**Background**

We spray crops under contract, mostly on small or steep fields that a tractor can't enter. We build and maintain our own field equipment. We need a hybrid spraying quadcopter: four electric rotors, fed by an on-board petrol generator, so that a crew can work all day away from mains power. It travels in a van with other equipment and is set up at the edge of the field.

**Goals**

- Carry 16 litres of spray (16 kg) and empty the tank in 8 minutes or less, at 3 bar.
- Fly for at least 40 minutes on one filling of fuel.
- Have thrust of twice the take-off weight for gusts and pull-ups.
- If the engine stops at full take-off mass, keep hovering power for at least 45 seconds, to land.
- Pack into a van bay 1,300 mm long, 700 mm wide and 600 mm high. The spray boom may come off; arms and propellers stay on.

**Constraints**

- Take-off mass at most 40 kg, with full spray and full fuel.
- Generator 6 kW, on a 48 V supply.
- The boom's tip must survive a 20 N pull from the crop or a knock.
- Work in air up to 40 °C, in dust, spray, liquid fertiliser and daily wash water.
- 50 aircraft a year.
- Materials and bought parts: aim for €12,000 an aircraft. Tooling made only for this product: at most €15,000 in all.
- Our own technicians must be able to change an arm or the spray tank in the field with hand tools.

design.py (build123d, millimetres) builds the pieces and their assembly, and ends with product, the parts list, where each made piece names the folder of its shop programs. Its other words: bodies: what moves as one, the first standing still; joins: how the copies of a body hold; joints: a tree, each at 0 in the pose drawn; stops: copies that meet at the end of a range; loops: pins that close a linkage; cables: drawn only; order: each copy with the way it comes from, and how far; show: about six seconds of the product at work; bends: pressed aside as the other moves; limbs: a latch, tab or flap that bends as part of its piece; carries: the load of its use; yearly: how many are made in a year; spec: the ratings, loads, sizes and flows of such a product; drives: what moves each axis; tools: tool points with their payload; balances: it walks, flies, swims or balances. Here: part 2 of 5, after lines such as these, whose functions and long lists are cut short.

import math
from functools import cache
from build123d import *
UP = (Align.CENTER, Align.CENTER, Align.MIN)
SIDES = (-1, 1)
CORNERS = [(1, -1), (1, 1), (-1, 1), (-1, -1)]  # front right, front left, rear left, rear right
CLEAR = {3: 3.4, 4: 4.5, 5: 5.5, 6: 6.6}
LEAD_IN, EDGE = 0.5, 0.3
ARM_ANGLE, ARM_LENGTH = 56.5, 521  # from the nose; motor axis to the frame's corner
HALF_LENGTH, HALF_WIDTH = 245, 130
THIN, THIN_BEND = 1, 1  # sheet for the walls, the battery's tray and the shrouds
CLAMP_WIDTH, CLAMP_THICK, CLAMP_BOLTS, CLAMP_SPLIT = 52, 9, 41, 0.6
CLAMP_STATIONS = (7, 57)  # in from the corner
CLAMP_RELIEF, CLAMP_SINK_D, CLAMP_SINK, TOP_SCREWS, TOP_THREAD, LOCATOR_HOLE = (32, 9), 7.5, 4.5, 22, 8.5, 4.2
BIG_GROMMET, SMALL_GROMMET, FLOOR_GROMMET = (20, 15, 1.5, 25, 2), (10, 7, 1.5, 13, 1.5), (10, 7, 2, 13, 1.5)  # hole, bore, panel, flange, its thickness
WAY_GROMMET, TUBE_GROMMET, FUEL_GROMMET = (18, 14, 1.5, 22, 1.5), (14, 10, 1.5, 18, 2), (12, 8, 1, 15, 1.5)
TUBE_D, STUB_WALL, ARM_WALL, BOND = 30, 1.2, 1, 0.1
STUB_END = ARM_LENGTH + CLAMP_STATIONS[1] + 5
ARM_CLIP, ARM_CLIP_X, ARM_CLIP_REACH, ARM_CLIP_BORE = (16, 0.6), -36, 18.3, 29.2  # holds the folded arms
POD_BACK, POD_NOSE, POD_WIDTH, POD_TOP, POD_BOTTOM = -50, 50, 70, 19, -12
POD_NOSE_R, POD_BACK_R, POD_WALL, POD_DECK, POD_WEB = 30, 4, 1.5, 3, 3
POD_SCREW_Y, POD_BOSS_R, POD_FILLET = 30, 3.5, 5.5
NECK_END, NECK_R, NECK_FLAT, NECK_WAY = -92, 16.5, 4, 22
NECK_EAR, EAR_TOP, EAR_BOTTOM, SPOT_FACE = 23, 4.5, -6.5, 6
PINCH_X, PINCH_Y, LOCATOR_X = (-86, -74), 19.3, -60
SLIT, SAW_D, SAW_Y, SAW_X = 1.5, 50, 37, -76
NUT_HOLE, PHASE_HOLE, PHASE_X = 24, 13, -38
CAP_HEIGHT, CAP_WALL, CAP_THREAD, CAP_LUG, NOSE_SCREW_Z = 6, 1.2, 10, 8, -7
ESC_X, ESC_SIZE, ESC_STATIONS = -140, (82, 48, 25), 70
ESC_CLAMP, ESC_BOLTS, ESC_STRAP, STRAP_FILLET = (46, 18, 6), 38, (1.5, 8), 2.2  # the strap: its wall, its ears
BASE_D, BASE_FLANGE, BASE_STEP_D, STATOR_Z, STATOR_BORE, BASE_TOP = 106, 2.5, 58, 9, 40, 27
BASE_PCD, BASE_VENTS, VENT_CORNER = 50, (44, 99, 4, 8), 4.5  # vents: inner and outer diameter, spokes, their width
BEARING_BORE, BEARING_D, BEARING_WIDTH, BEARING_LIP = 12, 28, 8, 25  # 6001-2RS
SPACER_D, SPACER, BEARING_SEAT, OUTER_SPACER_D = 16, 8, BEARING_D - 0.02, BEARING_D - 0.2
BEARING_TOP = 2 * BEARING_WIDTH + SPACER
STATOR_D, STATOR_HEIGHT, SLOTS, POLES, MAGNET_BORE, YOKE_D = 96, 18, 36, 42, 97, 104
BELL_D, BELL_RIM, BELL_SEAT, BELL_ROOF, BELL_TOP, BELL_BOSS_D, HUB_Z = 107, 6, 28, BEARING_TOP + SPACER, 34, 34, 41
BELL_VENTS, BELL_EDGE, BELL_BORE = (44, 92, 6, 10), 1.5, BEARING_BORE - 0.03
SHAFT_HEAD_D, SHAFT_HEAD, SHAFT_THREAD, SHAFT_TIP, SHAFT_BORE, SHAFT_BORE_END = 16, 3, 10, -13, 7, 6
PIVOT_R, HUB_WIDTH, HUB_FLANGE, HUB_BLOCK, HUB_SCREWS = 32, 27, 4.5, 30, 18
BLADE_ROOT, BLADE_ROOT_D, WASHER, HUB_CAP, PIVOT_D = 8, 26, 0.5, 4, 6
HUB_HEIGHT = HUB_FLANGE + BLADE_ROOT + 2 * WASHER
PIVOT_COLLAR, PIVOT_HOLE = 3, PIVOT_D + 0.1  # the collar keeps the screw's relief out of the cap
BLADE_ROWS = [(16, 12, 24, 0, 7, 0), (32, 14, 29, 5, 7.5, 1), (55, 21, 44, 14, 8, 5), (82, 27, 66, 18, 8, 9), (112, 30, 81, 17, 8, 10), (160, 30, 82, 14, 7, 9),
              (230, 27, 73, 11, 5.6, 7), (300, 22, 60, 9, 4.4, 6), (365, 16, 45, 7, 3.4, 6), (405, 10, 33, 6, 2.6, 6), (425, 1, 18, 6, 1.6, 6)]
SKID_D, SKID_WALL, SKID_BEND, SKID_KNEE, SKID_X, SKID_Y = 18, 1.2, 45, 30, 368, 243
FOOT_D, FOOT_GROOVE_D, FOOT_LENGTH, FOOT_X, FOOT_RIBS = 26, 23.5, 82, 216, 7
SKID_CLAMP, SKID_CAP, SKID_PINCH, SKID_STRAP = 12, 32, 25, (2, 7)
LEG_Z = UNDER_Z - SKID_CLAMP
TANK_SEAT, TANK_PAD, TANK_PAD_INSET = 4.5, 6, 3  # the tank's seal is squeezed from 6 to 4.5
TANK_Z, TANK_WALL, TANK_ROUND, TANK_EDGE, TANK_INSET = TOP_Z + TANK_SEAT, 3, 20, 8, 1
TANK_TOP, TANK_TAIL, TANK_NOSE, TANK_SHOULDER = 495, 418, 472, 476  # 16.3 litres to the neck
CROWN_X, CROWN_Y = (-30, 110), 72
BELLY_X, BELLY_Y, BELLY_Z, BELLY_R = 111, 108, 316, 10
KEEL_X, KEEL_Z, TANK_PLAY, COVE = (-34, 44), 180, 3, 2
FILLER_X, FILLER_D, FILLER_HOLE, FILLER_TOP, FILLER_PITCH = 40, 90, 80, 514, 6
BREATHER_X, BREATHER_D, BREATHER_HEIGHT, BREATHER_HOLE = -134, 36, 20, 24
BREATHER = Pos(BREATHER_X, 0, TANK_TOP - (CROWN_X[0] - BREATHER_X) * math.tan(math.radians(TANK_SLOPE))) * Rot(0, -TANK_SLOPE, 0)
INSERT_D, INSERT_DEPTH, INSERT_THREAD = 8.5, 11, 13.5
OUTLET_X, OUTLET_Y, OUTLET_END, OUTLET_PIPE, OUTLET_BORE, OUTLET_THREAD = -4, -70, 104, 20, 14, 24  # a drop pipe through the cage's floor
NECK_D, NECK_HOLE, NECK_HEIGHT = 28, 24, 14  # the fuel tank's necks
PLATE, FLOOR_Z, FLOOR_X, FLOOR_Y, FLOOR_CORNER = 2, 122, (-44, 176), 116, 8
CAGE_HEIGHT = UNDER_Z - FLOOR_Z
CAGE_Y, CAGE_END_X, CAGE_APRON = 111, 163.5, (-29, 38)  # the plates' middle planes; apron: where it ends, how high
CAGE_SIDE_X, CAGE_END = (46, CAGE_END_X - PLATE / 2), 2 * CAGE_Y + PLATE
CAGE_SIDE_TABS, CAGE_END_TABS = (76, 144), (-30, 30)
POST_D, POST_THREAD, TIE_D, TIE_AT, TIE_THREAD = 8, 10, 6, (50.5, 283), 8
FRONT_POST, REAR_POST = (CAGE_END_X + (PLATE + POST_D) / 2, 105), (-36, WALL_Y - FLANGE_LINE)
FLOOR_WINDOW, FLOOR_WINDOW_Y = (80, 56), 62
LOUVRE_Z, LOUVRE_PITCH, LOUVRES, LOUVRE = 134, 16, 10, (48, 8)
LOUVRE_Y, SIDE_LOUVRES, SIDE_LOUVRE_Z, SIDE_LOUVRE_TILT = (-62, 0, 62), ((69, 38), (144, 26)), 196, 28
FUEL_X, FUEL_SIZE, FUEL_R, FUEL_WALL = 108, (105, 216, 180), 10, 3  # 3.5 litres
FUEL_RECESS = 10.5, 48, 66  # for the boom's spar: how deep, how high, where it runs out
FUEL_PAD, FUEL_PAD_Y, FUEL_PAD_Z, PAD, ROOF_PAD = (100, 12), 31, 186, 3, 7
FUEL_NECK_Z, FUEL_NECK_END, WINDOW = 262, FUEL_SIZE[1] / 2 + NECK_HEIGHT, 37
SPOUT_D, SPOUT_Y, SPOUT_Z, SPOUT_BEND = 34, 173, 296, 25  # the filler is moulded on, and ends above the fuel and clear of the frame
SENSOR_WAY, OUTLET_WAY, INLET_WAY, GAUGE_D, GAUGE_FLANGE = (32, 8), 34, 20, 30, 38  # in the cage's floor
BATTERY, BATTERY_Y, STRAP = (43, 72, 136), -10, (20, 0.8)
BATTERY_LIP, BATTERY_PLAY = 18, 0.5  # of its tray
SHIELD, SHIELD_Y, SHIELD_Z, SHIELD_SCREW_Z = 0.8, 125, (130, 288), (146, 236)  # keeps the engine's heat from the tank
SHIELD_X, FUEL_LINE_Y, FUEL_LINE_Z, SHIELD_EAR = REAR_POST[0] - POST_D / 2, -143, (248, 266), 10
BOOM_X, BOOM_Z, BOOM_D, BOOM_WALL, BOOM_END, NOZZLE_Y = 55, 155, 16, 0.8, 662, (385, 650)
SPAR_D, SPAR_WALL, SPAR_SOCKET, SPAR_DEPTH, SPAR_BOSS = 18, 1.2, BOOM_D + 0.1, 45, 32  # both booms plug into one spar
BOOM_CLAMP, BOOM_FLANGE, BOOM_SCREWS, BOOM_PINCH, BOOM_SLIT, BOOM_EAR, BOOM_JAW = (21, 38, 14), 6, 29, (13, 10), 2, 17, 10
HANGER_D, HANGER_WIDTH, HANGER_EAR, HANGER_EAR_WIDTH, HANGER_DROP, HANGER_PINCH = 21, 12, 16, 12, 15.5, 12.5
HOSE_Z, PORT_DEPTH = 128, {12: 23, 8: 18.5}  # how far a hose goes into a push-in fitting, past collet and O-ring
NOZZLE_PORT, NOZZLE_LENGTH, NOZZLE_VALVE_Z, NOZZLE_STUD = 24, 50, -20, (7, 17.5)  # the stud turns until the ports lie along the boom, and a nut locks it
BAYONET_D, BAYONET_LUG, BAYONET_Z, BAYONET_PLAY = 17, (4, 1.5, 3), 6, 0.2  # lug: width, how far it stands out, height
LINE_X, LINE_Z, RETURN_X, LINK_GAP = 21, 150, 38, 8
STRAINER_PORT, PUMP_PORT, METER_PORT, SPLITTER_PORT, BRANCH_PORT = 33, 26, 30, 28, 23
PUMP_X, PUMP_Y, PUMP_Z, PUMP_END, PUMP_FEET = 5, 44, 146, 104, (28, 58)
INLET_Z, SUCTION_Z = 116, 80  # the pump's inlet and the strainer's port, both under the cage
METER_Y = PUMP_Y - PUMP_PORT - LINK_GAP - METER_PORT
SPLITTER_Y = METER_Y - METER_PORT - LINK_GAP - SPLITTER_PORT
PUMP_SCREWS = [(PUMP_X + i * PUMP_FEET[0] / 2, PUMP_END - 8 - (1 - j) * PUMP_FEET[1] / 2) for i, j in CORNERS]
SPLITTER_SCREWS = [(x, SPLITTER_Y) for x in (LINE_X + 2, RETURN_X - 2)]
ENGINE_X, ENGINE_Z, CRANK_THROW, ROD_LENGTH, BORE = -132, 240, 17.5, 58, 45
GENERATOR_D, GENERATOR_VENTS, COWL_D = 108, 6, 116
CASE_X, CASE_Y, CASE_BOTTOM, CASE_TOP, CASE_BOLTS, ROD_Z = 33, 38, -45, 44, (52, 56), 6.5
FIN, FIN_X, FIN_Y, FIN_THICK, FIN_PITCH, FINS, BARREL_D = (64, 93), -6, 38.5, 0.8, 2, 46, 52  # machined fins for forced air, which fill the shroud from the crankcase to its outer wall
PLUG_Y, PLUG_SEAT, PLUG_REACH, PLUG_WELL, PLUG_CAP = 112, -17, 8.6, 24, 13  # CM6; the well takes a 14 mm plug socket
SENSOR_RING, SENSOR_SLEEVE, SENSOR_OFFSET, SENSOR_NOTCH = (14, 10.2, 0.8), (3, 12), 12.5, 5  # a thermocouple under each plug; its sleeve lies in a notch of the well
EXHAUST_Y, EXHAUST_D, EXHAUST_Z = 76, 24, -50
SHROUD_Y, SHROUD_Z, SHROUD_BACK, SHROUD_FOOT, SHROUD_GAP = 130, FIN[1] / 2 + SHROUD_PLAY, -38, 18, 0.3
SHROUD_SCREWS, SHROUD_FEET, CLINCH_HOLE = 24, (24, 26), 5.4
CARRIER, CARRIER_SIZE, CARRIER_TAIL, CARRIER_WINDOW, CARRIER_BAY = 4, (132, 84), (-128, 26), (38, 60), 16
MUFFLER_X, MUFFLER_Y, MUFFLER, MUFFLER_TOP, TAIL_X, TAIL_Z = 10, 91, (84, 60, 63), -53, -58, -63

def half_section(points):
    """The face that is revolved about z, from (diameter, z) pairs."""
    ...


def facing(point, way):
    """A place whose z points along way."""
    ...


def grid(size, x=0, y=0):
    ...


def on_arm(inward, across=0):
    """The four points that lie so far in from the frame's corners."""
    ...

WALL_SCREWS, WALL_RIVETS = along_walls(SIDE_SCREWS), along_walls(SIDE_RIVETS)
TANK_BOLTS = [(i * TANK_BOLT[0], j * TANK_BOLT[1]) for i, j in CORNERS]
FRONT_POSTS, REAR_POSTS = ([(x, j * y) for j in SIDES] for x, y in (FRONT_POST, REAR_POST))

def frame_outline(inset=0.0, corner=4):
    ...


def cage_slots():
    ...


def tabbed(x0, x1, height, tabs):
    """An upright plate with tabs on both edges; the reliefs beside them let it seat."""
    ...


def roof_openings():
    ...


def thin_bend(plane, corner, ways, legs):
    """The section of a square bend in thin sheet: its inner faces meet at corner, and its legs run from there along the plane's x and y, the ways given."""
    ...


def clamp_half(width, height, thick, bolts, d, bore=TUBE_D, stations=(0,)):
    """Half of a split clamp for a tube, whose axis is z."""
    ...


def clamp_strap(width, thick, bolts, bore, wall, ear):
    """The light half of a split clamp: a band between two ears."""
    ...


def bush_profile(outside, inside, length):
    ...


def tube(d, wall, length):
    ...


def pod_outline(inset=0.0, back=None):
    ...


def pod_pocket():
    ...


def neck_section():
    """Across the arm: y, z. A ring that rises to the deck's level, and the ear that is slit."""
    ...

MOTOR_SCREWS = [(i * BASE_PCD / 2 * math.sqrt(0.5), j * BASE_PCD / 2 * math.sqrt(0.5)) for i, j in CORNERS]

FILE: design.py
@cache
def make_motor_mount():
    with BuildPart() as mount:
        extrude(Plane.XY.offset(POD_BOTTOM) * pod_outline(), POD_TOP - POD_BOTTOM, dir=(0, 0, 1))
        extrude(Plane.YZ.offset(NECK_END) * neck_section(), POD_BACK - NECK_END, dir=(1, 0, 0))
        with Locations((POD_BACK, (NECK_EAR - NECK_R) / 2, -NECK_R)):  # closes the tube's seat below the pod
            Box(POD_WEB, NECK_R + NECK_EAR, NECK_R + POD_BOTTOM, align=(Align.MIN, Align.CENTER, Align.MIN))
        extrude(Plane.XY.offset(POD_BOTTOM) * pod_pocket(), POD_TOP - POD_DECK - POD_BOTTOM, dir=(0, 0, 1), mode=Mode.SUBTRACT)
        with Locations(facing((NECK_END, 0, 0), (-1, 0, 0))):
            CounterSinkHole(TUBE_D / 2, TUBE_D / 2 + LEAD_IN, POD_BACK - NECK_END, 90)
            Hole(NECK_WAY / 2, POD_BACK - NECK_END + 2 * POD_WEB)
        with BuildSketch():
            SlotCenterPoint((NECK_END, SAW_Y), (SAW_X, SAW_Y), SAW_D)
        extrude(amount=SLIT / 2, both=True, mode=Mode.SUBTRACT)
        for places, d in (([(0, 0)], NUT_HOLE), ([(PHASE_X, 0)], PHASE_HOLE), (MOTOR_SCREWS, CLEAR[4]), ([(x, PINCH_Y) for x in PINCH_X], CLEAR[3]), ([(LOCATOR_X, 0)], 4)):
            with Locations(*[(x, y, POD_TOP) for x, y in places]):
                Hole(d / 2, POD_TOP)
        with Locations(*[(x, PINCH_Y, POD_TOP) for x in PINCH_X]):
            CounterBoreHole(1.5, SPOT_FACE / 2, POD_TOP - EAR_TOP)
        with Locations(*[facing((0, j * POD_SCREW_Y, POD_BOTTOM), (0, 0, -1)) for j in SIDES]):
            Hole(1.5, CAP_THREAD)
        with Locations(facing((POD_NOSE, 0, NOSE_SCREW_Z), (1, 0, 0))):
            Hole(CLEAR[3] / 2, 2 * POD_WALL)
        with Locations(facing((ARM_CLIP_X, 0, 0), (0, 1, 0))):  # either side takes the arm clip
            Hole(CLEAR[3] / 2)
    return mount.part


@cache
def make_mount_cap():
    """Its rim, z = 0, lies under the pod."""
    with BuildPart() as cap:
        extrude(pod_outline(0, POD_WEB + 0.5), CAP_HEIGHT, dir=(0, 0, -1))
        fillet(cap.edges().group_by(Axis.Z)[0], 3)
        extrude(pod_outline(POD_WALL + 0.5, POD_WEB + 2.5), CAP_HEIGHT - CAP_WALL, dir=(0, 0, -1), mode=Mode.SUBTRACT)
        with Locations(*[(0, j * (POD_SCREW_Y - 1), CAP_WALL - CAP_HEIGHT) for j in SIDES]):
            Cylinder(POD_BOSS_R + 2, CAP_HEIGHT - CAP_WALL, align=UP)
        with Locations(*[facing((0, j * POD_SCREW_Y, -CAP_HEIGHT), (0, 0, -1)) for j in SIDES]):
            CounterBoreHole(1.8, 3.4, CAP_HEIGHT - 3)
        with Locations((POD_NOSE - POD_WALL - 0.1, 0, CAP_WALL - CAP_HEIGHT)):  # the lug for the nose screw
            Box(CAP_LUG, CAP_LUG, CAP_HEIGHT - CAP_WALL + NOSE_SCREW_Z - POD_BOTTOM + CAP_LUG / 2, align=(Align.MAX, Align.CENTER, Align.MIN))
        with Locations(facing((POD_NOSE, 0, NOSE_SCREW_Z - POD_BOTTOM), (1, 0, 0))):
            Hole(1.15, 2 * CAP_LUG)
        with Locations((0, 0, 0)):
            Hole(2)  # drain
    return cap.part


@cache
def make_controller_clamp():
    return clamp_half(*ESC_CLAMP, ESC_BOLTS, CLEAR[3])


@cache
def make_controller_strap():
    return clamp_strap(ESC_CLAMP[0], ESC_CLAMP[2], ESC_BOLTS, TUBE_D, *ESC_STRAP)


@cache
def make_speed_controller():
    length, width, height = ESC_SIZE
    with BuildPart() as case:
        with BuildSketch():
            RectangleRounded(length, width, 3)
        extrude(amount=height)
        chamfer(case.edges().group_by(Axis.Z)[-1], 1.5)
        with Locations((0, 0, height)):
            with GridLocations(10, 0, 7, 1):
                Box(5, width, 8, mode=Mode.SUBTRACT)  # between the ribs
        with Locations(*[(0, j * width / 2, 6) for j in SIDES]):
            Box(length, 1, 1, mode=Mode.SUBTRACT)  # the lid's seam
        with Locations(*[facing((x, y, 0), (0, 0, -1)) for x, y in grid((ESC_STATIONS, ESC_BOLTS))]):
            Hole(1.5, 11)
    return case.part


# ---------------------------------------------------------------- motors and propellers

BASE_OUTSIDE = [(STATOR_BORE - 2 * LEAD_IN, BASE_TOP), (STATOR_BORE - 0.06, BASE_TOP - LEAD_IN), (STATOR_BORE - 0.06, STATOR_Z), (BASE_STEP_D, STATOR_Z), (BASE_STEP_D, BASE_FLANGE),
                (BASE_D - 2 * LEAD_IN, BASE_FLANGE), (BASE_D, BASE_FLANGE - LEAD_IN), (BASE_D, LEAD_IN), (BASE_D - 2 * LEAD_IN, 0)]
BASE_INSIDE = [(BEARING_SEAT + 2 * LEAD_IN, 0), (BEARING_SEAT, LEAD_IN), (BEARING_SEAT, BEARING_TOP), (BEARING_LIP, BEARING_TOP), (BEARING_LIP, BASE_TOP)]


def vents(inner, outer, spokes, width):
    with BuildSketch() as windows:
        Circle(outer / 2)
        Circle(inner / 2, mode=Mode.SUBTRACT)
        with PolarLocations(0, spokes, 180 / spokes):
            Rectangle(outer, width, align=(Align.MIN, Align.CENTER), mode=Mode.SUBTRACT)
        fillet([v for v in windows.vertices() if abs(v.Y) > 0.01], VENT_CORNER)
    return windows.sketch


@cache
def make_motor_base():
    with BuildPart() as base:
        revolve(half_section(BASE_OUTSIDE + BASE_INSIDE), Axis.Z)
        extrude(vents(*BASE_VENTS), STATOR_Z, dir=(0, 0, 1), mode=Mode.SUBTRACT)
        with Locations(*MOTOR_SCREWS):
            Hole(2)
    return base.part


BELL_OUTSIDE = [(BELL_BOSS_D - 2 * LEAD_IN, HUB_Z), (BELL_BOSS_D, HUB_Z - LEAD_IN), (BELL_BOSS_D, BELL_TOP), (BELL_D - 2 * BELL_EDGE, BELL_TOP), (BELL_D, BELL_TOP - BELL_EDGE),
                (BELL_D, BELL_RIM + 0.3), (BELL_D - 0.6, BELL_RIM)]
BELL_INSIDE = [(YOKE_D + 1, BELL_RIM), (YOKE_D + BOND, BELL_RIM + LEAD_IN), (YOKE_D + BOND, BELL_SEAT), (YOKE_D - 2, BELL_SEAT), (YOKE_D - 2, BELL_ROOF),
               (BELL_BORE, BELL_ROOF), (BELL_BORE, HUB_Z - LEAD_IN), (BELL_BORE + 2 * LEAD_IN, HUB_Z)]


@cache
def make_motor_bell():
    with BuildPart() as bell:
        revolve(half_section(BELL_OUTSIDE + BELL_INSIDE), Axis.Z)
        extrude(vents(*BELL_VENTS), HUB_Z, dir=(0, 0, 1), mode=Mode.SUBTRACT)
        with Locations(*grid((HUB_SCREWS, HUB_SCREWS))):
            Hole(2)
    return bell.part


SHAFT_NECK, SHAFT_RELIEF = SHAFT_THREAD - 1.6, (-0.5, 1.5)
SHAFT_OUTSIDE = [(SHAFT_NECK, SHAFT_TIP), (SHAFT_THREAD, SHAFT_TIP + 0.8), (SHAFT_THREAD, SHAFT_RELIEF[0]), *[(SHAFT_NECK, z) for z in SHAFT_RELIEF],
                 (BEARING_BORE - 2 * LEAD_IN, SHAFT_RELIEF[1]), (BEARING_BORE, SHAFT_RELIEF[1] + LEAD_IN),
                 (BEARING_BORE, HUB_Z), (SHAFT_HEAD_D - 0.05, HUB_Z), (SHAFT_HEAD_D - 0.05, HUB_Z + SHAFT_HEAD - LEAD_IN), (SHAFT_HEAD_D - 2 * LEAD_IN, HUB_Z + SHAFT_HEAD)]


@cache
def make_motor_shaft():
    with BuildPart() as shaft:
        revolve(half_section([(0, SHAFT_TIP), *SHAFT_OUTSIDE, (0, HUB_Z + SHAFT_HEAD)]), Axis.Z)
        with Locations((0, 0, HUB_Z + SHAFT_HEAD)):
            Hole(SHAFT_BORE / 2, HUB_Z + SHAFT_HEAD - SHAFT_BORE_END)
    return shaft.part


SPACER_BORE = BEARING_BORE + 0.2


@cache
def make_bearing_spacer():
    outer, inner = bush_profile(SPACER_D, SPACER_BORE, SPACER)
    with BuildPart() as spacer:
        revolve(half_section(outer + inner), Axis.Z)
    return spacer.part


@cache
def make_outer_spacer():
    outer, inner = bush_profile(OUTER_SPACER_D, BEARING_LIP, SPACER)
    with BuildPart() as spacer:
        revolve(half_section(outer + inner), Axis.Z)
    return spacer.part


@cache
def make_stator_core():
    with BuildPart() as core:
        with BuildSketch():
            Circle(31)
            with PolarLocations(0, SLOTS):
                Rectangle(STATOR_D / 2 - 0.1, 3.4, align=(Align.MIN, Align.CENTER))
            Circle(STATOR_BORE / 2, mode=Mode.SUBTRACT)
        extrude(amount=STATOR_HEIGHT)
    return core.part


@cache
def make_stator_winding():
    with BuildPart() as winding:
        with BuildSketch(Plane.XZ):
            with Locations((39, STATOR_HEIGHT / 2)):
                Rectangle(14, STATOR_HEIGHT + 7)
        revolve(axis=Axis.Z)
        chamfer(winding.edges().filter_by(GeomType.CIRCLE), 2)
        add(make_stator_core(), mode=Mode.SUBTRACT)
    return winding.part


@cache
def make_magnet_ring():
    with BuildPart() as ring:
        with BuildSketch():
            Circle(YOKE_D / 2)
            Circle(MAGNET_BORE / 2 + 2, mode=Mode.SUBTRACT)
            with PolarLocations(MAGNET_BORE / 2, POLES):
                Rectangle(2.5, 6, align=(Align.MIN, Align.CENTER))
        extrude(amount=-STATOR_HEIGHT - 2)
    return ring.part


def hub_outline():
    with BuildSketch() as outline:
        SlotCenterToCenter(2 * PIVOT_R, HUB_WIDTH)
    return outline.sketch


@cache
def make_propeller_hub():
    with BuildPart() as hub:
        extrude(hub_outline(), HUB_FLANGE)
        Box(HUB_BLOCK, HUB_WIDTH, HUB_HEIGHT, align=UP)
        Hole(SHAFT_HEAD_D / 2)  # centres it on the shaft's head
        with Locations(*grid((HUB_SCREWS, HUB_SCREWS))):
            Hole(CLEAR[4] / 2)
        with GridLocations(2 * PIVOT_R, 0, 2, 1):
            Hole(PIVOT_HOLE / 2)
    return hub.part


@cache
def make_hub_cap():
    with BuildPart() as cap:
        extrude(hub_outline(), HUB_CAP)
        with Locations(*grid((HUB_SCREWS, HUB_SCREWS))):
            Hole(CLEAR[4] / 2)
        with GridLocations(2 * PIVOT_R, 0, 2, 1):
            Hole(PIVOT_HOLE / 2)
    return cap.part


def aerofoil(x, lead, chord, pitch, thick, rise):
    """A cambered section across the blade at x, with a blunt trailing edge."""
    shape = [(1, 0.04), (0.8, 0.24), (0.55, 0.43), (0.3, 0.5), (0.12, 0.41), (0.03, 0.23)]
    camber = 0.035 * chord * min(pitch / 6, 1)
    rim = [(u, 4 * camber * u * (1 - u) + side * t * thick) for side in (1, -1) for u, t in shape[::side]]
    rim.insert(len(shape), (0, 0))
    c, s = math.cos(math.radians(pitch)), math.sin(math.radians(pitch))
    points = [(lead - u * chord * c - v * s, rise - u * chord * s + v * c) for u, v in rim]
    with BuildSketch(Plane.YZ.offset(x)) as section:
        with BuildLine():
            add(Edge.make_spline([Vector(p) for p in points], parameters=list(range(len(points)))))
            Line(points[-1], points[0])
        make_face()
    return section.sketch


@cache
def make_blade_ccw():
    with BuildPart() as blade:
        loft([aerofoil(*row) for row in BLADE_ROWS])
        with BuildSketch():
            SlotCenterPoint((5, 0), (0, 0), BLADE_ROOT_D)
        extrude(amount=BLADE_ROOT / 2, both=True)
        Hole(PIVOT_HOLE / 2)
    return blade.part


@cache
def make_blade_cw():
    with BuildPart() as blade:
        add(mirror(make_blade_ccw(), Plane.XZ, mode=Mode.PRIVATE))
    return blade.part


# ---------------------------------------------------------------- skids

def skid_corners():
    """The corners of the left skid's centre line."""
    front = [(*on_arm(STUB_END - ARM_LENGTH)[1], LEG_Z), (*on_arm(-SKID_KNEE)[1], LEG_Z), (SKID_X, SKID_Y, FOOT_D / 2)]
    return front + [(-x, y, z) for x, y, z in front[::-1]]


def bent_line(corners, radius):
    """Straights and arcs through corners in space: (start, middle of the arc or None, end)."""
    corners = [Vector(p) for p in corners]
    runs, here = [], corners[0]
    for a, b, c in zip(corners, corners[1:], corners[2:]):
        u, v = (b - a).normalized(), (c - b).normalized()
        half = math.radians(u.get_angle(v)) / 2
        start, end = b - u * radius * math.tan(half), b + v * radius * math.tan(half)
        runs += [(here, None, start), (start, b + (v - u).normalized() * radius * (1 / math.cos(half) - 1), end)]
        here = end
    return runs + [(here, None, corners[-1])]


def bent_tube(corners, radius, d, bore=0):
    with BuildPart() as bent:
        with BuildLine() as path:
            for start, middle, end in bent_line(corners, radius):
                Line(start, end) if middle is None else ThreePointArc(start, middle, end)
        with BuildSketch(Plane(origin=corners[0], z_dir=Vector(corners[1]) - Vector(corners[0]))):
            Circle(d / 2)
            if bore:
                Circle(bore / 2, mode=Mode.SUBTRACT)
        sweep(path=path.wire())
    return bent.part


@cache
def make_skid():
    return bent_tube(skid_corners(), SKID_BEND, SKID_D, SKID_D - 2 * SKID_WALL)


@cache
def make_skid_seat():
    with BuildPart() as seat:
        add(clamp_half(CLAMP_WIDTH, SKID_CLAMP, CLAMP_THICK, CLAMP_BOLTS, CLEAR[4], SKID_D))
        with Locations(*[facing((side * SKID_PINCH / 2, SKID_CLAMP, 0), (0, 1, 0)) for side in SIDES]):
            Hole(1.5)
    return seat.part


@cache
def make_skid_cap():
    return clamp_strap(SKID_CAP, CLAMP_THICK, SKID_PINCH, SKID_D, *SKID_STRAP)


FOOT_BORE = SKID_D - 0.4  # it grips the tube


@cache
def make_skid_foot():
    step = FOOT_LENGTH / FOOT_RIBS
    ribs = [p for k in range(FOOT_RIBS) for p in ((FOOT_GROOVE_D, k * step + 1 * bool(k)), (FOOT_D, k * step + 2.5), (FOOT_D, (k + 1) * step - 2.5), (FOOT_GROOVE_D, (k + 1) * step - 1 * (k < FOOT_RIBS - 1)))]
    with BuildPart() as foot:
        revolve(half_section([(FOOT_BORE, 0), *ribs, (FOOT_BORE, FOOT_LENGTH)]), Axis.Z)
    return foot.part


# ---------------------------------------------------------------- tanks and cage

def rounded_box(x0, x1, half_width, z0, z1, radius):
    with BuildPart() as block:
        with Locations(((x0 + x1) / 2, 0, z0)):
            Box(x1 - x0, 2 * half_width, z1 - z0, align=UP)
        fillet(block.edges(), radius)
    return block.part


@cache
def tank_core():
    """The faceted body that the tank's skin lies TANK_ROUND outside of."""
    x, y, low = HALF_LENGTH - TANK_INSET, HALF_WIDTH - TANK_INSET, TANK_Z - 3 * TANK_ROUND
    with BuildPart() as core:
        extrude(Plane.XY.offset(low) * frame_outline(TANK_INSET + TANK_ROUND, 0), TANK_TOP - low, dir=(0, 0, 1))
        for plane, roof in ((Plane.XZ, [(-x, TANK_TAIL), (CROWN_X[0], TANK_TOP), (CROWN_X[1], TANK_TOP), (x, TANK_NOSE)]),
                            (Plane.YZ, [(-y, TANK_SHOULDER), (-CROWN_Y, TANK_TOP), (CROWN_Y, TANK_TOP), (y, TANK_SHOULDER)])):
            with BuildSketch(plane):
                Polygon((roof[0][0] - TANK_ROUND, low), (roof[-1][0] + TANK_ROUND, low), *roof[::-1], align=None)
                offset(amount=-TANK_ROUND, kind=Kind.INTERSECTION)
            extrude(amount=2 * x, both=True, mode=Mode.INTERSECT)
    return core.part


def tank_keel(wall):
    """The belly in the frame and the keel under it."""
    steps = [(-BELLY_X, TANK_Z + TANK_ROUND), (-BELLY_X, BELLY_Z), (KEEL_X[0], BELLY_Z), (KEEL_X[0], KEEL_Z), (KEEL_X[1], KEEL_Z), (KEEL_X[1], BELLY_Z), (BELLY_X, BELLY_Z), (BELLY_X, TANK_Z + TANK_ROUND)]
    with BuildPart() as keel:
        with BuildSketch(Plane.XZ) as side:
            Polygon(*steps, align=None)
            if wall:
                offset(amount=-wall, kind=Kind.INTERSECTION)
            coves = [v for v in side.sketch_local.vertices() if abs(v.Y - BELLY_Z - wall) < 0.01 and abs(v.X) < BELLY_X / 2]
            fillet(coves, COVE + wall)
            fillet([v for v in side.sketch_local.vertices() if v.Y < BELLY_Z + wall + 0.01 and (v.Y < KEEL_Z + wall + 0.01 or abs(v.X) > BELLY_X / 2)], BELLY_R + COVE - wall)
        extrude(amount=BELLY_Y - wall, both=True)
        fillet([e for face in keel.faces().filter_by(Plane.XZ) for e in face.edges() if e.center().Z < TANK_Z], BELLY_R - wall)
    return keel.part


def insert_boss(wall):
    """The blind pocket for an insert, or with a wall the closed boss over it: no hole passes the wetted floor."""
    with BuildPart() as boss:
        Cylinder(INSERT_D / 2 + wall, INSERT_DEPTH + wall, align=UP)
        if wall:
            fillet(boss.edges().sort_by(Axis.Z)[-1], wall)
    return boss.part


@cache
def tank_body(wall):
    """The outside of the spray tank, or with a wall the room in it."""
    with BuildPart() as body:
        add(tank_core())
        offset(amount=TANK_ROUND - wall, kind=Kind.ARC)
        split(bisect_by=Plane.XY.offset(TANK_Z + wall))
        fillet(body.edges().group_by(Axis.Z)[0], TANK_EDGE - wall)
        add(tank_keel(wall))
        fillet(body.edges(Select.NEW), COVE + wall)
        with Locations(*[(x, y, TANK_Z) for x, y in TANK_BOLTS]):
            add(insert_boss(wall), mode=Mode.SUBTRACT)
    return body.part


@cache
def make_spray_tank():
    with BuildPart() as tank:
        add(tank_body(0))
        add(tank_body(TANK_WALL), mode=Mode.SUBTRACT)
        with Locations((FILLER_X, 0, TANK_TOP)):
            Hole(FILLER_HOLE / 2, 2 * TANK_WALL)
        with Locations(BREATHER):
            Hole(BREATHER_HOLE / 2, 2 * TANK_WALL)
        with Locations(facing((OUTLET_X, OUTLET_Y, KEEL_Z), (0, 0, -1))):
            Hole(OUTLET_PIPE / 2, 2 * TANK_WALL)
    return tank.part


@cache
def make_tank_pad():
    """Keeps spills out of the frame."""
    with BuildPart() as pad:
        with BuildSketch():
            add(frame_outline(TANK_PAD_INSET))
            add(roof_openings(), mode=Mode.SUBTRACT)
            with Locations(*TANK_BOLTS):
                Circle(7.5, mode=Mode.SUBTRACT)
            with Locations(*WALL_SCREWS):
                Circle(3.2, mode=Mode.SUBTRACT)
            with Locations(*[Pos(*p) * Rot(0, 0, 90 + i * j * ARM_ANGLE) for s in CLAMP_STATIONS for p, (i, j) in zip(on_arm(s), CORNERS)]):
                SlotCenterToCenter(TOP_SCREWS, CLAMP_THICK, mode=Mode.SUBTRACT)
        extrude(amount=TANK_PAD)
    return pad.part


def fuel_body(wall):
    """The outside of the fuel tank with its filler spout, or with a wall the room in it."""
    length, width, height = FUEL_SIZE
    level = FUEL_NECK_Z - FLOOR_Z
    spout = bent_tube([(0, width / 2 - FUEL_R, level), (0, SPOUT_Y, level), (0, SPOUT_Y, SPOUT_Z - FLOOR_Z - wall)], SPOUT_BEND, SPOUT_D - 2 * wall)
    deep, high, run_out = FUEL_RECESS
    with BuildPart() as body:
        with BuildSketch(Plane.XZ) as side:
            Polygon((deep - length / 2, 0), (length / 2, 0), (length / 2, height), (-length / 2, height), (-length / 2, run_out), (deep - length / 2, high), align=None)
            fillet(side.vertices(), FUEL_R + COVE)
            if wall:
                offset(amount=-wall)
        extrude(amount=width / 2 - wall, both=True)
        fillet([e for face in body.faces().filter_by(Plane.XZ) for e in face.edges()], FUEL_R - wall)
        add(spout)
        fillet(body.edges(Select.NEW), COVE + wall)
    return body.part

@cache
def make_fuel_tank():
    with BuildPart() as tank:
        add(fuel_body(0))
        add(fuel_body(FUEL_WALL), mode=Mode.SUBTRACT)
        with Locations(facing((0, -FUEL_SIZE[1] / 2, FUEL_NECK_Z - FLOOR_Z), (0, -1, 0))):
            Hole(NECK_HOLE / 2, 2 * FUEL_WALL)
        with Locations((0, SPOUT_Y, SPOUT_Z - FLOOR_Z)):
            Hole(NECK_HOLE / 2, 2 * FUEL_WALL)
    return tank.part


def foam_strip(thick):
    """Squeezed by a third."""
    with BuildPart() as pad:
        with BuildSketch():
            RectangleRounded(*FUEL_PAD, 3)
        extrude(amount=thick)
    return pad.part


@cache
def make_fuel_pad():
    return foam_strip(PAD)


@cache
def make_roof_pad():
    return foam_strip(ROOF_PAD)


@cache
def make_foam_sleeve(bore):
    """It pads the fuel tank's back."""
    return tube(bore + 2 * PAD, PAD - BOND / 2, FUEL_PAD[0])


@cache
def make_cage_floor():
    with BuildPart() as floor:
        with BuildSketch() as face:
            with Locations((sum(FLOOR_X) / 2, 0)):
                RectangleRounded(FLOOR_X[1] - FLOOR_X[0], 2 * FLOOR_Y, FLOOR_CORNER)
            with Locations((REAR_POST[0], 0)):  # ears for the rear posts
                SlotCenterToCenter(2 * REAR_POST[1], 2 * FLOOR_CORNER, rotation=90)
            fillet([v for v in face.vertices() if abs(abs(v.Y) - FLOOR_Y) < 0.01 and abs(v.X - REAR_POST[0] - FLOOR_CORNER) < 0.01], 3.5)
            add(cage_slots(), mode=Mode.SUBTRACT)
            with Locations((FUEL_X, 0)):
                Circle((GAUGE_D + BOND) / 2, mode=Mode.SUBTRACT)
                with GridLocations(0, 2 * FLOOR_WINDOW_Y, 1, 2):
                    RectangleRounded(*FLOOR_WINDOW, 10, mode=Mode.SUBTRACT)
        extrude(amount=PLATE)
        for places, d in ((FRONT_POSTS + REAR_POSTS + PUMP_SCREWS + SPLITTER_SCREWS, CLEAR[4]), ([SENSOR_WAY], FLOOR_GROMMET[0]),
                          ([(OUTLET_X, OUTLET_Y)], OUTLET_WAY), ([(PUMP_X, PUMP_Y)], INLET_WAY)):
            with Locations(*places):
                Hole(d / 2)
    return floor.part


@cache
def make_cage_side():
    """Drawn as it stands: x as in the craft, y up from the cage's floor."""
    with BuildPart() as side:
        with BuildSketch() as face:
            add(tabbed(*CAGE_SIDE_X, CAGE_HEIGHT, CAGE_SIDE_TABS))
            with Locations((CAGE_APRON[0], 0)):
                Rectangle(CAGE_SIDE_X[0] - CAGE_APRON[0], CAGE_APRON[1], align=Align.MIN)
            with Locations((BOOM_X, BOOM_Z - FLOOR_Z)):
                Circle(SPAR_BOSS / 2)
            fillet([v for v in face.vertices() if CAGE_APRON[1] - 0.01 < v.Y < CAGE_APRON[1] + SPAR_BOSS and v.X < BOOM_X], 3.5)
            for x, length in SIDE_LOUVRES:
                with Locations(*[(x, SIDE_LOUVRE_Z - FLOOR_Z + k * (LOUVRE_PITCH + 1)) for k in range(6)]):
                    SlotOverall(length, LOUVRE[1] + 1, rotation=SIDE_LOUVRE_TILT, mode=Mode.SUBTRACT)
            with Locations((FUEL_X, FUEL_NECK_Z - FLOOR_Z - WINDOW / 2)):  # open above: the fuel tank lifts out
                RectangleRounded(WINDOW, CAGE_HEIGHT, 8, align=(Align.CENTER, Align.MIN), mode=Mode.SUBTRACT)
        extrude(amount=PLATE)
        for places, d in (([(BOOM_X, BOOM_Z + j * BOOM_SCREWS / 2) for j in SIDES], CLEAR[4]), ([(BOOM_X, BOOM_Z)], SPAR_D + BOND), ([TIE_AT], CLEAR[3]),
                          ([(RETURN_X, LINE_Z)], 9)):  # the last for the left boom's hose
            with Locations(*[(x, z - FLOOR_Z) for x, z in places]):
                Hole(d / 2)
    return side.part


@cache
def make_cage_end():
    with BuildPart() as end:
        with BuildSketch():
            add(tabbed(-CAGE_END / 2, CAGE_END / 2, CAGE_HEIGHT, CAGE_END_TABS))
            with Locations(*[(y, LOUVRE_Z - FLOOR_Z + k * LOUVRE_PITCH) for y in LOUVRE_Y for k in range(LOUVRES)]):
                SlotOverall(*LOUVRE, mode=Mode.SUBTRACT)
        extrude(amount=PLATE)
    return end.part


def tapped_rod(d, length, screw, depth):
    with BuildPart() as rod:
        Cylinder(d / 2, length, align=UP)
        chamfer(rod.edges().filter_by(GeomType.CIRCLE), LEAD_IN)
        with Locations((0, 0, length), facing((0, 0, 0), (0, 0, -1))):
            Hole(screw / 2, depth)
    return rod.part


FRONT_ROD, TIE_ROD = (POST_D, CAGE_HEIGHT, 4, POST_THREAD), (TIE_D, 2 * CAGE_Y - PLATE, 3, TIE_THREAD)


@cache
def make_front_post():
    return tapped_rod(*FRONT_ROD)


@cache
def make_cage_tie():
    """It ties the cage's sides together; with the boom's spar it backs the fuel tank."""
    return tapped_rod(*TIE_ROD)


@cache
def make_rear_post():
    with BuildPart() as post:
        add(make_front_post())
        with Locations(*[facing((0, 0, z - FLOOR_Z), (-1, 0, 0)) for z in SHIELD_SCREW_Z]):
            Hole(1.5)
    return post.part


@cache
def make_heat_shield():
    """Drawn as it stands: x is the craft's y, y its z. The ear carries the fuel lines."""
    low, high = SHIELD_Z
    with BuildPart() as shield:
        with BuildSketch() as face:
            with Locations((0, low)):
                Rectangle(2 * SHIELD_Y, high - low, align=(Align.CENTER, Align.MIN))
            with Locations((FUEL_LINE_Y - SHIELD_EAR, high)):
                Rectangle(SHIELD_Y, high - FUEL_LINE_Z[0] + SHIELD_EAR, align=(Align.MIN, Align.MAX))
            fillet(face.vertices(), 6)
        extrude(amount=SHIELD)
        for places, d in (([(y, z) for _, y in REAR_POSTS for z in SHIELD_SCREW_Z], CLEAR[3]), ([(FUEL_LINE_Y, z) for z in FUEL_LINE_Z], FUEL_GROMMET[0])):
            with Locations(*places):
                Hole(d / 2)
    return shield.part


@cache
def make_battery_tray():
    """Ledge, side lips, and a fire wall between the pack and the petrol. Its back, x = 0, lies on the cage; z = 0 is the pack's underside."""
    depth, width, height = BATTERY
    half = width / 2 + BATTERY_PLAY
    with BuildPart() as tray:
        extrude(thin_bend(Plane.XZ, (THIN, 0), (1, 1), (depth, height)), half - THIN_BEND, both=True)
        for j in SIDES:
            extrude(thin_bend(Plane.XY.offset(THIN_BEND), (THIN, j * half), (1, -j), (BATTERY_LIP, THIN_BEND)), height - THIN_BEND, dir=(0, 0, 1))
    return tray.part


# ---------------------------------------------------------------- boom

BOOM_START = CAGE_Y + PLATE / 2
BOOM_LENGTH = BOOM_END - BOOM_START + SPAR_DEPTH


@cache
def make_boom():
    return tube(BOOM_D, BOOM_WALL, BOOM_LENGTH)


SPAR_END = [(SPAR_SOCKET + 2 * EDGE, 0), (SPAR_SOCKET, EDGE), (SPAR_SOCKET, SPAR_DEPTH), (SPAR_D - 2 * SPAR_WALL, SPAR_DEPTH)]


@cache
def make_boom_spar():
    """It carries a boom's bending across the cage, whose sides are loaded only in their plane: 20 N at the tip give them 70 N. The boom yields first, at 125 N."""
    length = 2 * BOOM_START
    with BuildPart() as spar:
        revolve(half_section([(SPAR_D, 0), *SPAR_END, *[(d, length - z) for d, z in SPAR_END[::-1]], (SPAR_D, length)]), Axis.Z)
    return spar.part


@cache
def make_boom_clamp():
    """It keeps the boom from turning and sliding out. The boom's axis is z; its back, z = 0, lies on the cage; the slit opens toward +x."""
    width, height, depth = BOOM_CLAMP
    with BuildPart() as clamp:
        with BuildSketch() as jaw:
            with Locations((-width / 2, 0)):
                Rectangle(width / 2 + BOOM_EAR, 2 * BOOM_JAW, align=(Align.MIN, Align.CENTER))
        extrude(amount=depth)
        with BuildSketch() as flange:
            RectangleRounded(width, height, 4)
            add(jaw.sketch)
            fillet([v for v in flange.vertices() if abs(v.X - width / 2) < 0.01 and abs(abs(v.Y) - BOOM_JAW) < 0.01], 4.5)
        extrude(amount=BOOM_FLANGE)
        Hole(BOOM_D / 2)
        Box(BOOM_EAR, BOOM_SLIT, depth, align=(Align.MIN, Align.CENTER, Align.MIN), mode=Mode.SUBTRACT)
        with GridLocations(0, BOOM_SCREWS, 1, 2):
            Hole(2)
        with Locations(facing((BOOM_PINCH[0], BOOM_JAW, BOOM_PINCH[1]), (0, 1, 0))):
            Hole(CLEAR[3] / 2, BOOM_JAW)
            Hole(1.5)
    return clamp.part


@cache
def make_nozzle_hanger():
    """The boom's axis is z, y is up."""
    with BuildPart() as hanger:
        with BuildSketch() as section:
            Circle(HANGER_D / 2)
            with Locations((0, (HANGER_EAR - HANGER_DROP) / 2)):
                Rectangle(HANGER_EAR_WIDTH, HANGER_EAR + HANGER_DROP)
            fillet([v for v in section.vertices() if abs(abs(v.X) - HANGER_EAR_WIDTH / 2) < 0.01 and abs(v.Y) < HANGER_D / 2], 2.2)
            Circle(BOOM_D / 2, mode=Mode.SUBTRACT)
            Rectangle(BOOM_SLIT, 2 * HANGER_EAR, align=(Align.CENTER, Align.MIN), mode=Mode.SUBTRACT)
        extrude(amount=HANGER_WIDTH / 2, both=True)
        with Locations(facing((HANGER_D / 2, HANGER_PINCH, 0), (1, 0, 0))):
            Hole(CLEAR[3] / 2, HANGER_D / 2)
            Hole(1.5)
        with Locations(facing((0, -HANGER_DROP, 0), (0, -1, 0))):
            Hole(3, HANGER_DROP)
    return hanger.part


def push_in(place, d, length):
    """A push-in port for a hose of diameter d, whose mouth lies length along the place's z: its body, and its hollow."""
    with BuildPart() as body:
        with Locations(place):
            Cylinder(d / 2 + 2.5, length, align=UP)
    with BuildPart() as hollow:
        with Locations(place * Pos(0, 0, length)):
            Cylinder(d / 2, PORT_DEPTH[d], align=(Align.CENTER, Align.CENTER, Align.MAX))
            Cylinder(d / 3, length + d / 3, align=(Align.CENTER, Align.CENTER, Align.MAX))
    return body.part, hollow.part


def with_ports(body, ports):
    """The body with push-in ports, each (point, direction, hose, length)."""
    made = [push_in(facing(point, way), d, length) for point, way, d, length in ports]
    with BuildPart() as fitting:
        add([body, *[port for port, _ in made]])
        add([hollow for _, hollow in made], mode=Mode.SUBTRACT)
    return fitting.part


def bayonet_lugs(play, turned=0):
    with BuildSketch() as lugs:
        Circle(BAYONET_D / 2 + BAYONET_LUG[1] + play)
        Rectangle(BAYONET_LUG[0] + 2 * play, 2 * BAYONET_D, rotation=turned, mode=Mode.INTERSECT)
    return lugs.sketch


def nozzle_body(ways):
    """The hose's axis is y; the anti-drip valve points to +y."""
    seat, tip = NOZZLE_STUD
    with BuildPart() as body:
        revolve(half_section([(0, tip), (6, tip), (6, seat), (14, seat), (14, 14 - NOZZLE_LENGTH), (BAYONET_D, 14 - NOZZLE_LENGTH), (BAYONET_D, -NOZZLE_LENGTH), (0, -NOZZLE_LENGTH)]), Axis.Z)
        extrude(Plane.XY.offset(BAYONET_Z - NOZZLE_LENGTH) * bayonet_lugs(0), BAYONET_LUG[2], dir=(0, 0, 1))
        with Locations(facing((0, 0, NOZZLE_VALVE_Z), (0, 1, 0))):
            Cylinder(6.5, 14, align=UP)
        with BuildSketch(Plane(origin=(0, 13, NOZZLE_VALVE_Z), z_dir=(0, 1, 0))):
            Circle(12.5)
            with PolarLocations(13.5, 8):
                Circle(2, mode=Mode.SUBTRACT)
        extrude(amount=18)
        with Locations(facing((0, 31, NOZZLE_VALVE_Z), (0, 1, 0))):
            Cone(8, 6, 6, align=UP)
        with Locations(facing((0, 0, -NOZZLE_LENGTH), (0, 0, -1))):
            Hole(2.5, NOZZLE_LENGTH + 1)
    return with_ports(body.part, [((0, 0, 0), (0, j, 0), 8, NOZZLE_PORT) for j in ways])


@cache
def make_inner_nozzle():
    return nozzle_body(SIDES)


@cache
def make_outer_nozzle():
    return nozzle_body((1,))


@cache
def make_nozzle_cap():
    """Quarter-turn cap: it stops on the body's lugs with the keyed tip's fan 10 degrees off the boom, so that neighbouring fans pass each other. z = 0 is the body's end."""
    bore, groove = BAYONET_D + 2 * BAYONET_PLAY, BAYONET_D / 2 + BAYONET_LUG[1] + BAYONET_PLAY
    with BuildPart() as cap:
        revolve(half_section([(0, 12), (23, 12), (25, 10), (25, -2), (19, -7), (13, -8), (11, -13), (1.2, -13), (1.2, -9), (5, -7), (0, -7)]), Axis.Z)
        with Locations((0, 0, 4)):
            Box(31, 3, 12)
        with Locations((0, 0, 12)):
            CounterBoreHole(2.5, bore / 2, 12, 19)
        with BuildSketch(Plane.XY.offset(BAYONET_Z - BAYONET_PLAY)):  # the way that the lugs turn in
            Circle(groove)
            with PolarLocations(0, 2):
                Rectangle(groove, groove, align=Align.MIN, mode=Mode.SUBTRACT)
            add([bayonet_lugs(BAYONET_PLAY, turned) for turned in (0, 90)])
        extrude(amount=BAYONET_LUG[2] + BAYONET_PLAY, mode=Mode.SUBTRACT)
        extrude(Plane.XY.offset(BAYONET_Z) * bayonet_lugs(BAYONET_PLAY, 90), 12, dir=(0, 0, 1), mode=Mode.SUBTRACT)
        with Locations((0, 0, -13)):
            Box(1.6, 12, 4, rotation=(0, 0, 10), mode=Mode.SUBTRACT)
    return cap.part


@cache
def make_strainer():
    """Its union nut screws onto the tank's outlet, whose end is z = 0. Nut, bowl and drain cock hang in free air under the cage."""
    port = SUCTION_Z - OUTLET_END
    with BuildPart() as body:
        revolve(half_section([(OUTLET_THREAD, 8), (32, 8), (32, -3), (20, -3), (20, port - 10), (0, port - 10), (0, 0), (OUTLET_THREAD, 0)]), Axis.Z)
        with Locations((0, 0, -2)):
            with PolarLocations(16, 8, 22.5):
                Cylinder(1, 10, align=UP)
        with Locations(facing((0, 0, port), (0, -1, 0))):
            Cylinder(11, 20, align=UP)
            with Locations((0, 0, 20)):  # the bowl, with the mesh in it
                Cylinder(14, 28, align=UP)
                with PolarLocations(14, 8, 22.5):
                    Cylinder(1, 24, align=UP)
            Cylinder(4, 58, align=UP)
            with Locations((0, 0, 60)):
                Box(18, 3, 6)  # the cock's handle
            Cylinder(7, 44, align=UP, mode=Mode.SUBTRACT)
        with Locations(facing((0, 0, port), (0, 1, 0))):
            Cylinder(8.5, STRAINER_PORT, align=UP)
        Hole(OUTLET_BORE / 2, -port)
        add(push_in(facing((0, 0, port), (0, 1, 0)), 12, STRAINER_PORT)[1], mode=Mode.SUBTRACT)
    return body.part


@cache
def make_pump():
    """The origin lies on the motor's axis, in the head; the inlet points down through the cage's floor, the outlet to -y."""
    floor, end, inlet, outlet = FLOOR_Z - PUMP_Z, PUMP_END - PUMP_Y, *[(x - PUMP_X, 0, LINE_Z - PUMP_Z) for x in (PUMP_X, LINE_X)]
    with BuildPart() as body:
        with Locations((0, 4, 0)):
            Box(50, 36, -2 * floor)
        fillet(body.edges().filter_by(Axis.Y).group_by(Axis.Z)[-1], 8)
        with Locations(facing((0, 0, 0), (0, 1, 0))):
            Cylinder(18, end, align=UP)
        with BuildSketch(Plane.XY.offset(floor)):
            with Locations((0, end)):
                RectangleRounded(PUMP_FEET[0] + 12, PUMP_FEET[1] + 14, 4, align=(Align.CENTER, Align.MAX))
        extrude(amount=7)
        with Locations(*[(x - PUMP_X, y - PUMP_Y, floor + 7) for x, y in PUMP_SCREWS]):
            Hole(2, 7)
        with Locations(facing((0, end - 4, 0), (0, 1, 0))):
            Hole(12, 30)
            Hole(3.05, 50)
        with Locations(facing((0, end - 38, 0), (0, 1, 0))):
            Hole(12, 12)
        with Locations(facing(inlet, (-1, 0, 0))):
            Hole(4, LINE_X - PUMP_X)
    return with_ports(body.part, [(inlet, (0, 0, -1), 12, LINE_Z - INLET_Z), (outlet, (0, -1, 0), 12, PUMP_PORT)])


@cache
def make_pump_rotor():
    """Magnet rotor, shaft and eccentric, along z."""
    with BuildPart() as rotor:
        revolve(half_section([(0, 0.1), (22, 0.1), (22, 29.9), (6, 29.9), (6, 49), (0, 49)]), Axis.Z)
        with Locations((1.5, 0, 40)):
            Cylinder(9, 8)
    return rotor.part


@cache
def make_flow_meter():
    with BuildPart() as body:
        Cylinder(12, 22)
        with Locations((0, 0, 13)):
            Box(14, 18, 6)
    return with_ports(body.part, [((0, 0, 0), (0, j, 0), 12, METER_PORT) for j in SIDES])


SPLITTER_RISE = 38
SPLITTER_WAY = Vector(0, -math.cos(math.radians(SPLITTER_RISE)), math.sin(math.radians(SPLITTER_RISE)))


@cache
def make_splitter():
    """On a foot that is screwed to the cage's floor."""
    across, floor = RETURN_X - LINE_X, FLOOR_Z - LINE_Z
    with BuildPart() as body:
        with Locations((across / 2, 0, 0)):
            Box(across + 14, 14, 18)
            fillet(body.edges().filter_by(Axis.Y), 5)
        with Locations((across / 2, 0, floor)):
            Box(across + 6, 10, -floor, align=UP)
        with Locations((across / 2, 0, 0)):
            Cylinder(3, across, rotation=(0, 90, 0), mode=Mode.SUBTRACT)
        with Locations(*[facing((x - LINE_X, 0, floor), (0, 0, -1)) for x, _ in SPLITTER_SCREWS]):
            Hole(2, 9)
    return with_ports(body.part, [((0, 0, 0), (0, 1, 0), 12, SPLITTER_PORT), ((0, 0, 0), SPLITTER_WAY, 8, BRANCH_PORT), ((across, 0, 0), (0, 1, 0), 8, BRANCH_PORT)])


LINK_HOSE_Y = [PUMP_Y - PUMP_PORT + PORT_DEPTH[12], METER_Y - METER_PORT + PORT_DEPTH[12]]
NOZZLE_STOP, BRANCH_STOP = NOZZLE_PORT - PORT_DEPTH[8], BRANCH_PORT - PORT_DEPTH[8]


STRAINER = Pos(OUTLET_X, OUTLET_Y, OUTLET_END) * Rot(0, 0, -math.degrees(math.atan2(PUMP_X - OUTLET_X, PUMP_Y - OUTLET_Y)))  # its port looks at the pump's inlet


@cache
def make_suction_hose():
    start = (STRAINER * Pos(0, STRAINER_PORT - PORT_DEPTH[12], SUCTION_Z - OUTLET_END)).position
    return bent_tube([start, (PUMP_X, PUMP_Y, SUCTION_Z), (PUMP_X, PUMP_Y, INLET_Z + PORT_DEPTH[12])], INLET_Z - SUCTION_Z, 12, 9)


@cache
def make_link_hose():
    return tube(12, 1.5, 2 * PORT_DEPTH[12] + LINK_GAP)


@cache
def make_boom_hose():
    return tube(8, 1.3, NOZZLE_Y[1] - NOZZLE_Y[0] - 2 * NOZZLE_STOP)


FEED_END = NOZZLE_Y[0] - NOZZLE_STOP


@cache
def make_right_feed_hose():
    start = Vector(LINE_X, SPLITTER_Y, LINE_Z)
    return bent_tube([start + SPLITTER_WAY * BRANCH_STOP, start + SPLITTER_WAY * 58, (32, -215, HOSE_Z + 4), (BOOM_X, -290, HOSE_Z), (BOOM_X, -FEED_END, HOSE_Z)], 30, 8, 5.4)


@cache
def make_left_feed_hose():
    return bent_tube([(RETURN_X, SPLITTER_Y + BRANCH_STOP, LINE_Z), (RETURN_X, 140, LINE_Z), (RETURN_X + 4, 200, HOSE_Z + 2), (BOOM_X, 260, HOSE_Z), (BOOM_X, FEED_END, HOSE_Z)], 40, 8, 5.4)


# ---------------------------------------------------------------- generator unit

SHROUD_HOLES = [[facing((i * SHROUD_SCREWS / 2, j * SHROUD_Y, 0), (0, j, 0)) for i in SIDES] + [facing((CASE_X, j * SHROUD_FEET[0], i * SHROUD_FEET[1]), (1, 0, 0)) for i in SIDES] for j in SIDES]


@cache
def make_engine_block():
    """Crankcase with both cylinders, which lie along y and are finned to the top of their heads."""
    with BuildPart() as block:
        with BuildSketch(Plane.XY.offset(CASE_BOTTOM)):
            RectangleRounded(2 * CASE_X, 2 * CASE_Y, 8)
        extrude(amount=CASE_TOP - CASE_BOTTOM)
        revolve(half_section([(0, CASE_BOTTOM), (COWL_D, CASE_BOTTOM), (COWL_D, -48), (STATOR_BORE + 8, -48), (STATOR_BORE + 8, -59), (STATOR_BORE, -59), (STATOR_BORE, -79), (0, -79)]), Axis.Z)
        with Locations((-41, 0, 0)):
            Box(20, 36, 36)  # reed valve
        Cylinder(BARREL_D / 2, 2 * (FIN_Y + (FINS - 1) * FIN_PITCH), rotation=(90, 0, 0))
        for j in SIDES:
            with BuildSketch(*[Plane.XZ.offset(-j * (FIN_Y + k * FIN_PITCH)) for k in range(FINS)]):
                with Locations((FIN_X, 0)):
                    RectangleRounded(*FIN, 12)
            extrude(amount=FIN_THICK, dir=(0, j, 0))
            with Locations((0, j * (SHROUD_Y - 4), 0)):
                Box(SHROUD_SCREWS + 8, 8, 14)
            with Locations((0, j * EXHAUST_Y, EXHAUST_Z)):
                Cylinder(EXHAUST_D / 2, -EXHAUST_Z, align=UP)
        with Locations((0, 0, CASE_TOP)):
            Box(*CARRIER_SIZE, CARRIER, align=UP, mode=Mode.SUBTRACT)  # the carrier's seat
        Cylinder(BORE / 2, 2 * 97, rotation=(90, 0, 0), mode=Mode.SUBTRACT)
        Cylinder(9, 2 * (PLUG_Y + 7), rotation=(90, 0, 0), mode=Mode.SUBTRACT)
        revolve(half_section([(0, 30), (35, 30), (35, 19), (60, 19), (60, -19), (35, -19), (35, -30), (16, -30), (16, -79), (0, -79)]), Axis.Z, mode=Mode.SUBTRACT)
        with Locations(facing((-51, 0, 0), (-1, 0, 0))):
            Hole(8, 30)
        with Locations(*[(x, y, CASE_TOP) for x, y in grid(CASE_BOLTS)]):
            Hole(2.5, 12)
        with Locations(*[facing((0, j * EXHAUST_Y, EXHAUST_Z), (0, 0, -1)) for j in SIDES]):
            Hole(7, 32)
        with Locations(*SHROUD_HOLES[0], *SHROUD_HOLES[1]):
            Hole(2, 9)
        with Locations(*[facing((PLUG_SEAT, j * PLUG_Y, 0), (-1, 0, 0)) for j in SIDES]):
            Cylinder(PLUG_WELL / 2, FIN[0] / 2, align=UP, mode=Mode.SUBTRACT)
            Hole(5, 12)
        with Locations(*[facing((PLUG_SEAT, j * PLUG_Y, -SENSOR_OFFSET), (-1, 0, 0)) for j in SIDES]):
            Cylinder(SENSOR_NOTCH / 2, FIN[0] / 2, align=UP, mode=Mode.SUBTRACT)
        with Locations((-46, 0, CASE_BOTTOM)):
            Hole(7, 3)  # the generator's leads
    return block.part


@cache
def make_crankshaft():
    with BuildPart() as crank:
        revolve(half_section([(0, 29.5), (15, 29.5), (15, 19), (21, 19), (21, 18), (52, 18), (52, 11), (0, 11)]), Axis.Z)
        revolve(half_section([(0, -11), (52, -11), (52, -18), (21, -18), (21, -19), (15, -19), (15, -103), (0, -103)]), Axis.Z)
        Cylinder(26, 4)
        with Locations(*[(0, j * CRANK_THROW, j * ROD_Z) for j in SIDES]):
            Cylinder(7, 9)
        with Locations((7.5, 0, -91)):
            Box(4, 5, 14)  # key
    return crank.part


@cache
def make_main_bearing(ring):
    """6202, 15 x 35 x 11."""
    return tube(22, 3.5, 11) if ring == "inner" else tube(35, 6.3, 11)


@cache
def make_con_rod():
    with BuildPart() as rod:
        with BuildSketch():
            Circle(11)
            Rectangle(9, ROD_LENGTH, align=(Align.CENTER, Align.MIN))
            with Locations((0, ROD_LENGTH)):
                Circle(8)
                Circle(5.03, mode=Mode.SUBTRACT)
            Circle(7.03, mode=Mode.SUBTRACT)
        extrude(amount=4.3, both=True)
    return rod.part


@cache
def make_piston():
    """With its pin, which is z; the crown is toward +y."""
    with BuildPart() as piston:
        with Locations(facing((0, -12, 0), (0, 1, 0))):
            Cylinder(BORE / 2 - 0.05, 32, align=UP)
        with BuildSketch(Plane.XZ.offset(12)):
            RectangleRounded(28, 23, 5)
        extrude(amount=-26, mode=Mode.SUBTRACT)
        Cylinder(5, 30)
    return piston.part


@cache
def make_generator_rotor():
    """Magnet bell with its fan, keyed and nutted on the crankshaft."""
    with BuildPart() as rotor:
        revolve(half_section([(15, -83), (MAGNET_BORE, -83), (MAGNET_BORE, -58), (GENERATOR_D, -58), (GENERATOR_D, -87), (28, -87), (28, -103), (15, -103)]), Axis.Z)
        with BuildSketch(Plane.XY.offset(-87)):
            with PolarLocations(42, 12, 15):
                Rectangle(22, 2)
        extrude(amount=-14)
        with PolarLocations(23, GENERATOR_VENTS):
            Hole(6)
        with Locations((7.5, 0, -91)):
            Box(4, 5, 14, mode=Mode.SUBTRACT)
    return rotor.part


@cache
def make_generator_cowl():
    with BuildPart() as cowl:
        revolve(half_section([(COWL_D, -48), (COWL_D, -103), (100, -111), (0, -111), (0, -109.5), (99, -109.5), (113, -102.5), (113, -48)]), Axis.Z)
        with Locations((0, 0, -110)):
            with PolarLocations(31, 12):
                Box(26, 6, 6, mode=Mode.SUBTRACT)
        with Locations((0, 0, -93)):
            with PolarLocations(57, 16):
                Box(8, 8, 12, mode=Mode.SUBTRACT)
    return cowl.part


@cache
def make_left_muffler():
    """The origin lies above the exhaust port, on the cylinder's axis."""
    length, width, height = MUFFLER
    with BuildPart() as muffler:
        for wall, mode in ((0, Mode.ADD), (1, Mode.SUBTRACT)):
            with Locations((MUFFLER_X, MUFFLER_Y - EXHAUST_Y, 0)):
                add(rounded_box(wall - length / 2, length / 2 - wall, width / 2 - wall, MUFFLER_TOP - height + wall, MUFFLER_TOP - wall, 9 - wall), mode=mode)
            with Locations((0, 0, MUFFLER_TOP - 5)):
                Cylinder(10 - 3 * wall, EXHAUST_Z - MUFFLER_TOP + 5, align=UP, mode=mode)
            with Locations(facing((TAIL_X - 15, MUFFLER_Y - EXHAUST_Y, TAIL_Z), (1, 0, 0))):
                Cylinder(8 - wall, MUFFLER_X - length / 2 - TAIL_X + 20, align=UP, mode=mode)
    return muffler.part


@cache
def make_right_muffler():
    with BuildPart() as muffler:
        add(mirror(make_left_muffler(), Plane.XZ, mode=Mode.PRIVATE))
    return muffler.part


@cache
def make_tail_pipe():
    with BuildPart() as pipe:
        revolve(half_section([(16, 0), (18, 0), (21, 6), (21, 84), (19.6, 84), (19.6, 15), (16, 15)]), Axis.Z)
    return pipe.part


@cache
def make_spark_plug():
    """CM6: M10 x 1, 8.6 reach, 14 across flats; the seat is z = 0."""
    with BuildPart() as plug:
        revolve(half_section([(0, -PLUG_REACH), (10, -PLUG_REACH), (10, 0), (13.5, 0), (13.5, 10), (9, 11), (9, 35), (0, 35)]), Axis.Z)
        with BuildSketch(Plane.XY.offset(3)):
            RegularPolygon(7, 6, major_radius=False)
        extrude(amount=6)
    return plug.part


@cache
def make_head_sensor():
    """Its ring is the spark plug's gasket and lies on z = 0; the lead leaves by the sleeve, toward +z."""
    outside, bore, thick = SENSOR_RING
    sleeve, length = SENSOR_SLEEVE
    with BuildPart() as sensor:
        with BuildSketch():
            Circle(outside / 2)
            Rectangle(SENSOR_OFFSET, sleeve - 1, align=(Align.MAX, Align.CENTER))
            Circle(bore / 2, mode=Mode.SUBTRACT)
        extrude(amount=thick)
        with Locations((-SENSOR_OFFSET, 0)):
            Cylinder(sleeve / 2, length, align=UP)
    return sensor.part


@cache
def make_plug_cap():
    """Shielded cap; its boot points to +x."""
    with BuildPart() as cap:
        revolve(half_section([(0, 0), (19, 0), (22, 3), (22, 40), (16, 46), (0, 46)]), Axis.Z)
        with Locations(facing((0, 0, 28), (1, 0, 0))):
            Cone(9, 5, 24, align=UP)
        with Locations(facing((0, 0, 0), (0, 0, -1))):
            Hole(8.7 / 2, 35 - PLUG_CAP)
    return cap.part


def hose_nipple(length):
    """A barbed nipple with the union nut that clamps its hose; the hose enters at z = 0."""
    with BuildPart() as nipple:
        with BuildSketch():
            RegularPolygon(4.5, 6, major_radius=False)
        extrude(amount=8)
        Cylinder(3, length, align=UP)
    return nipple.part
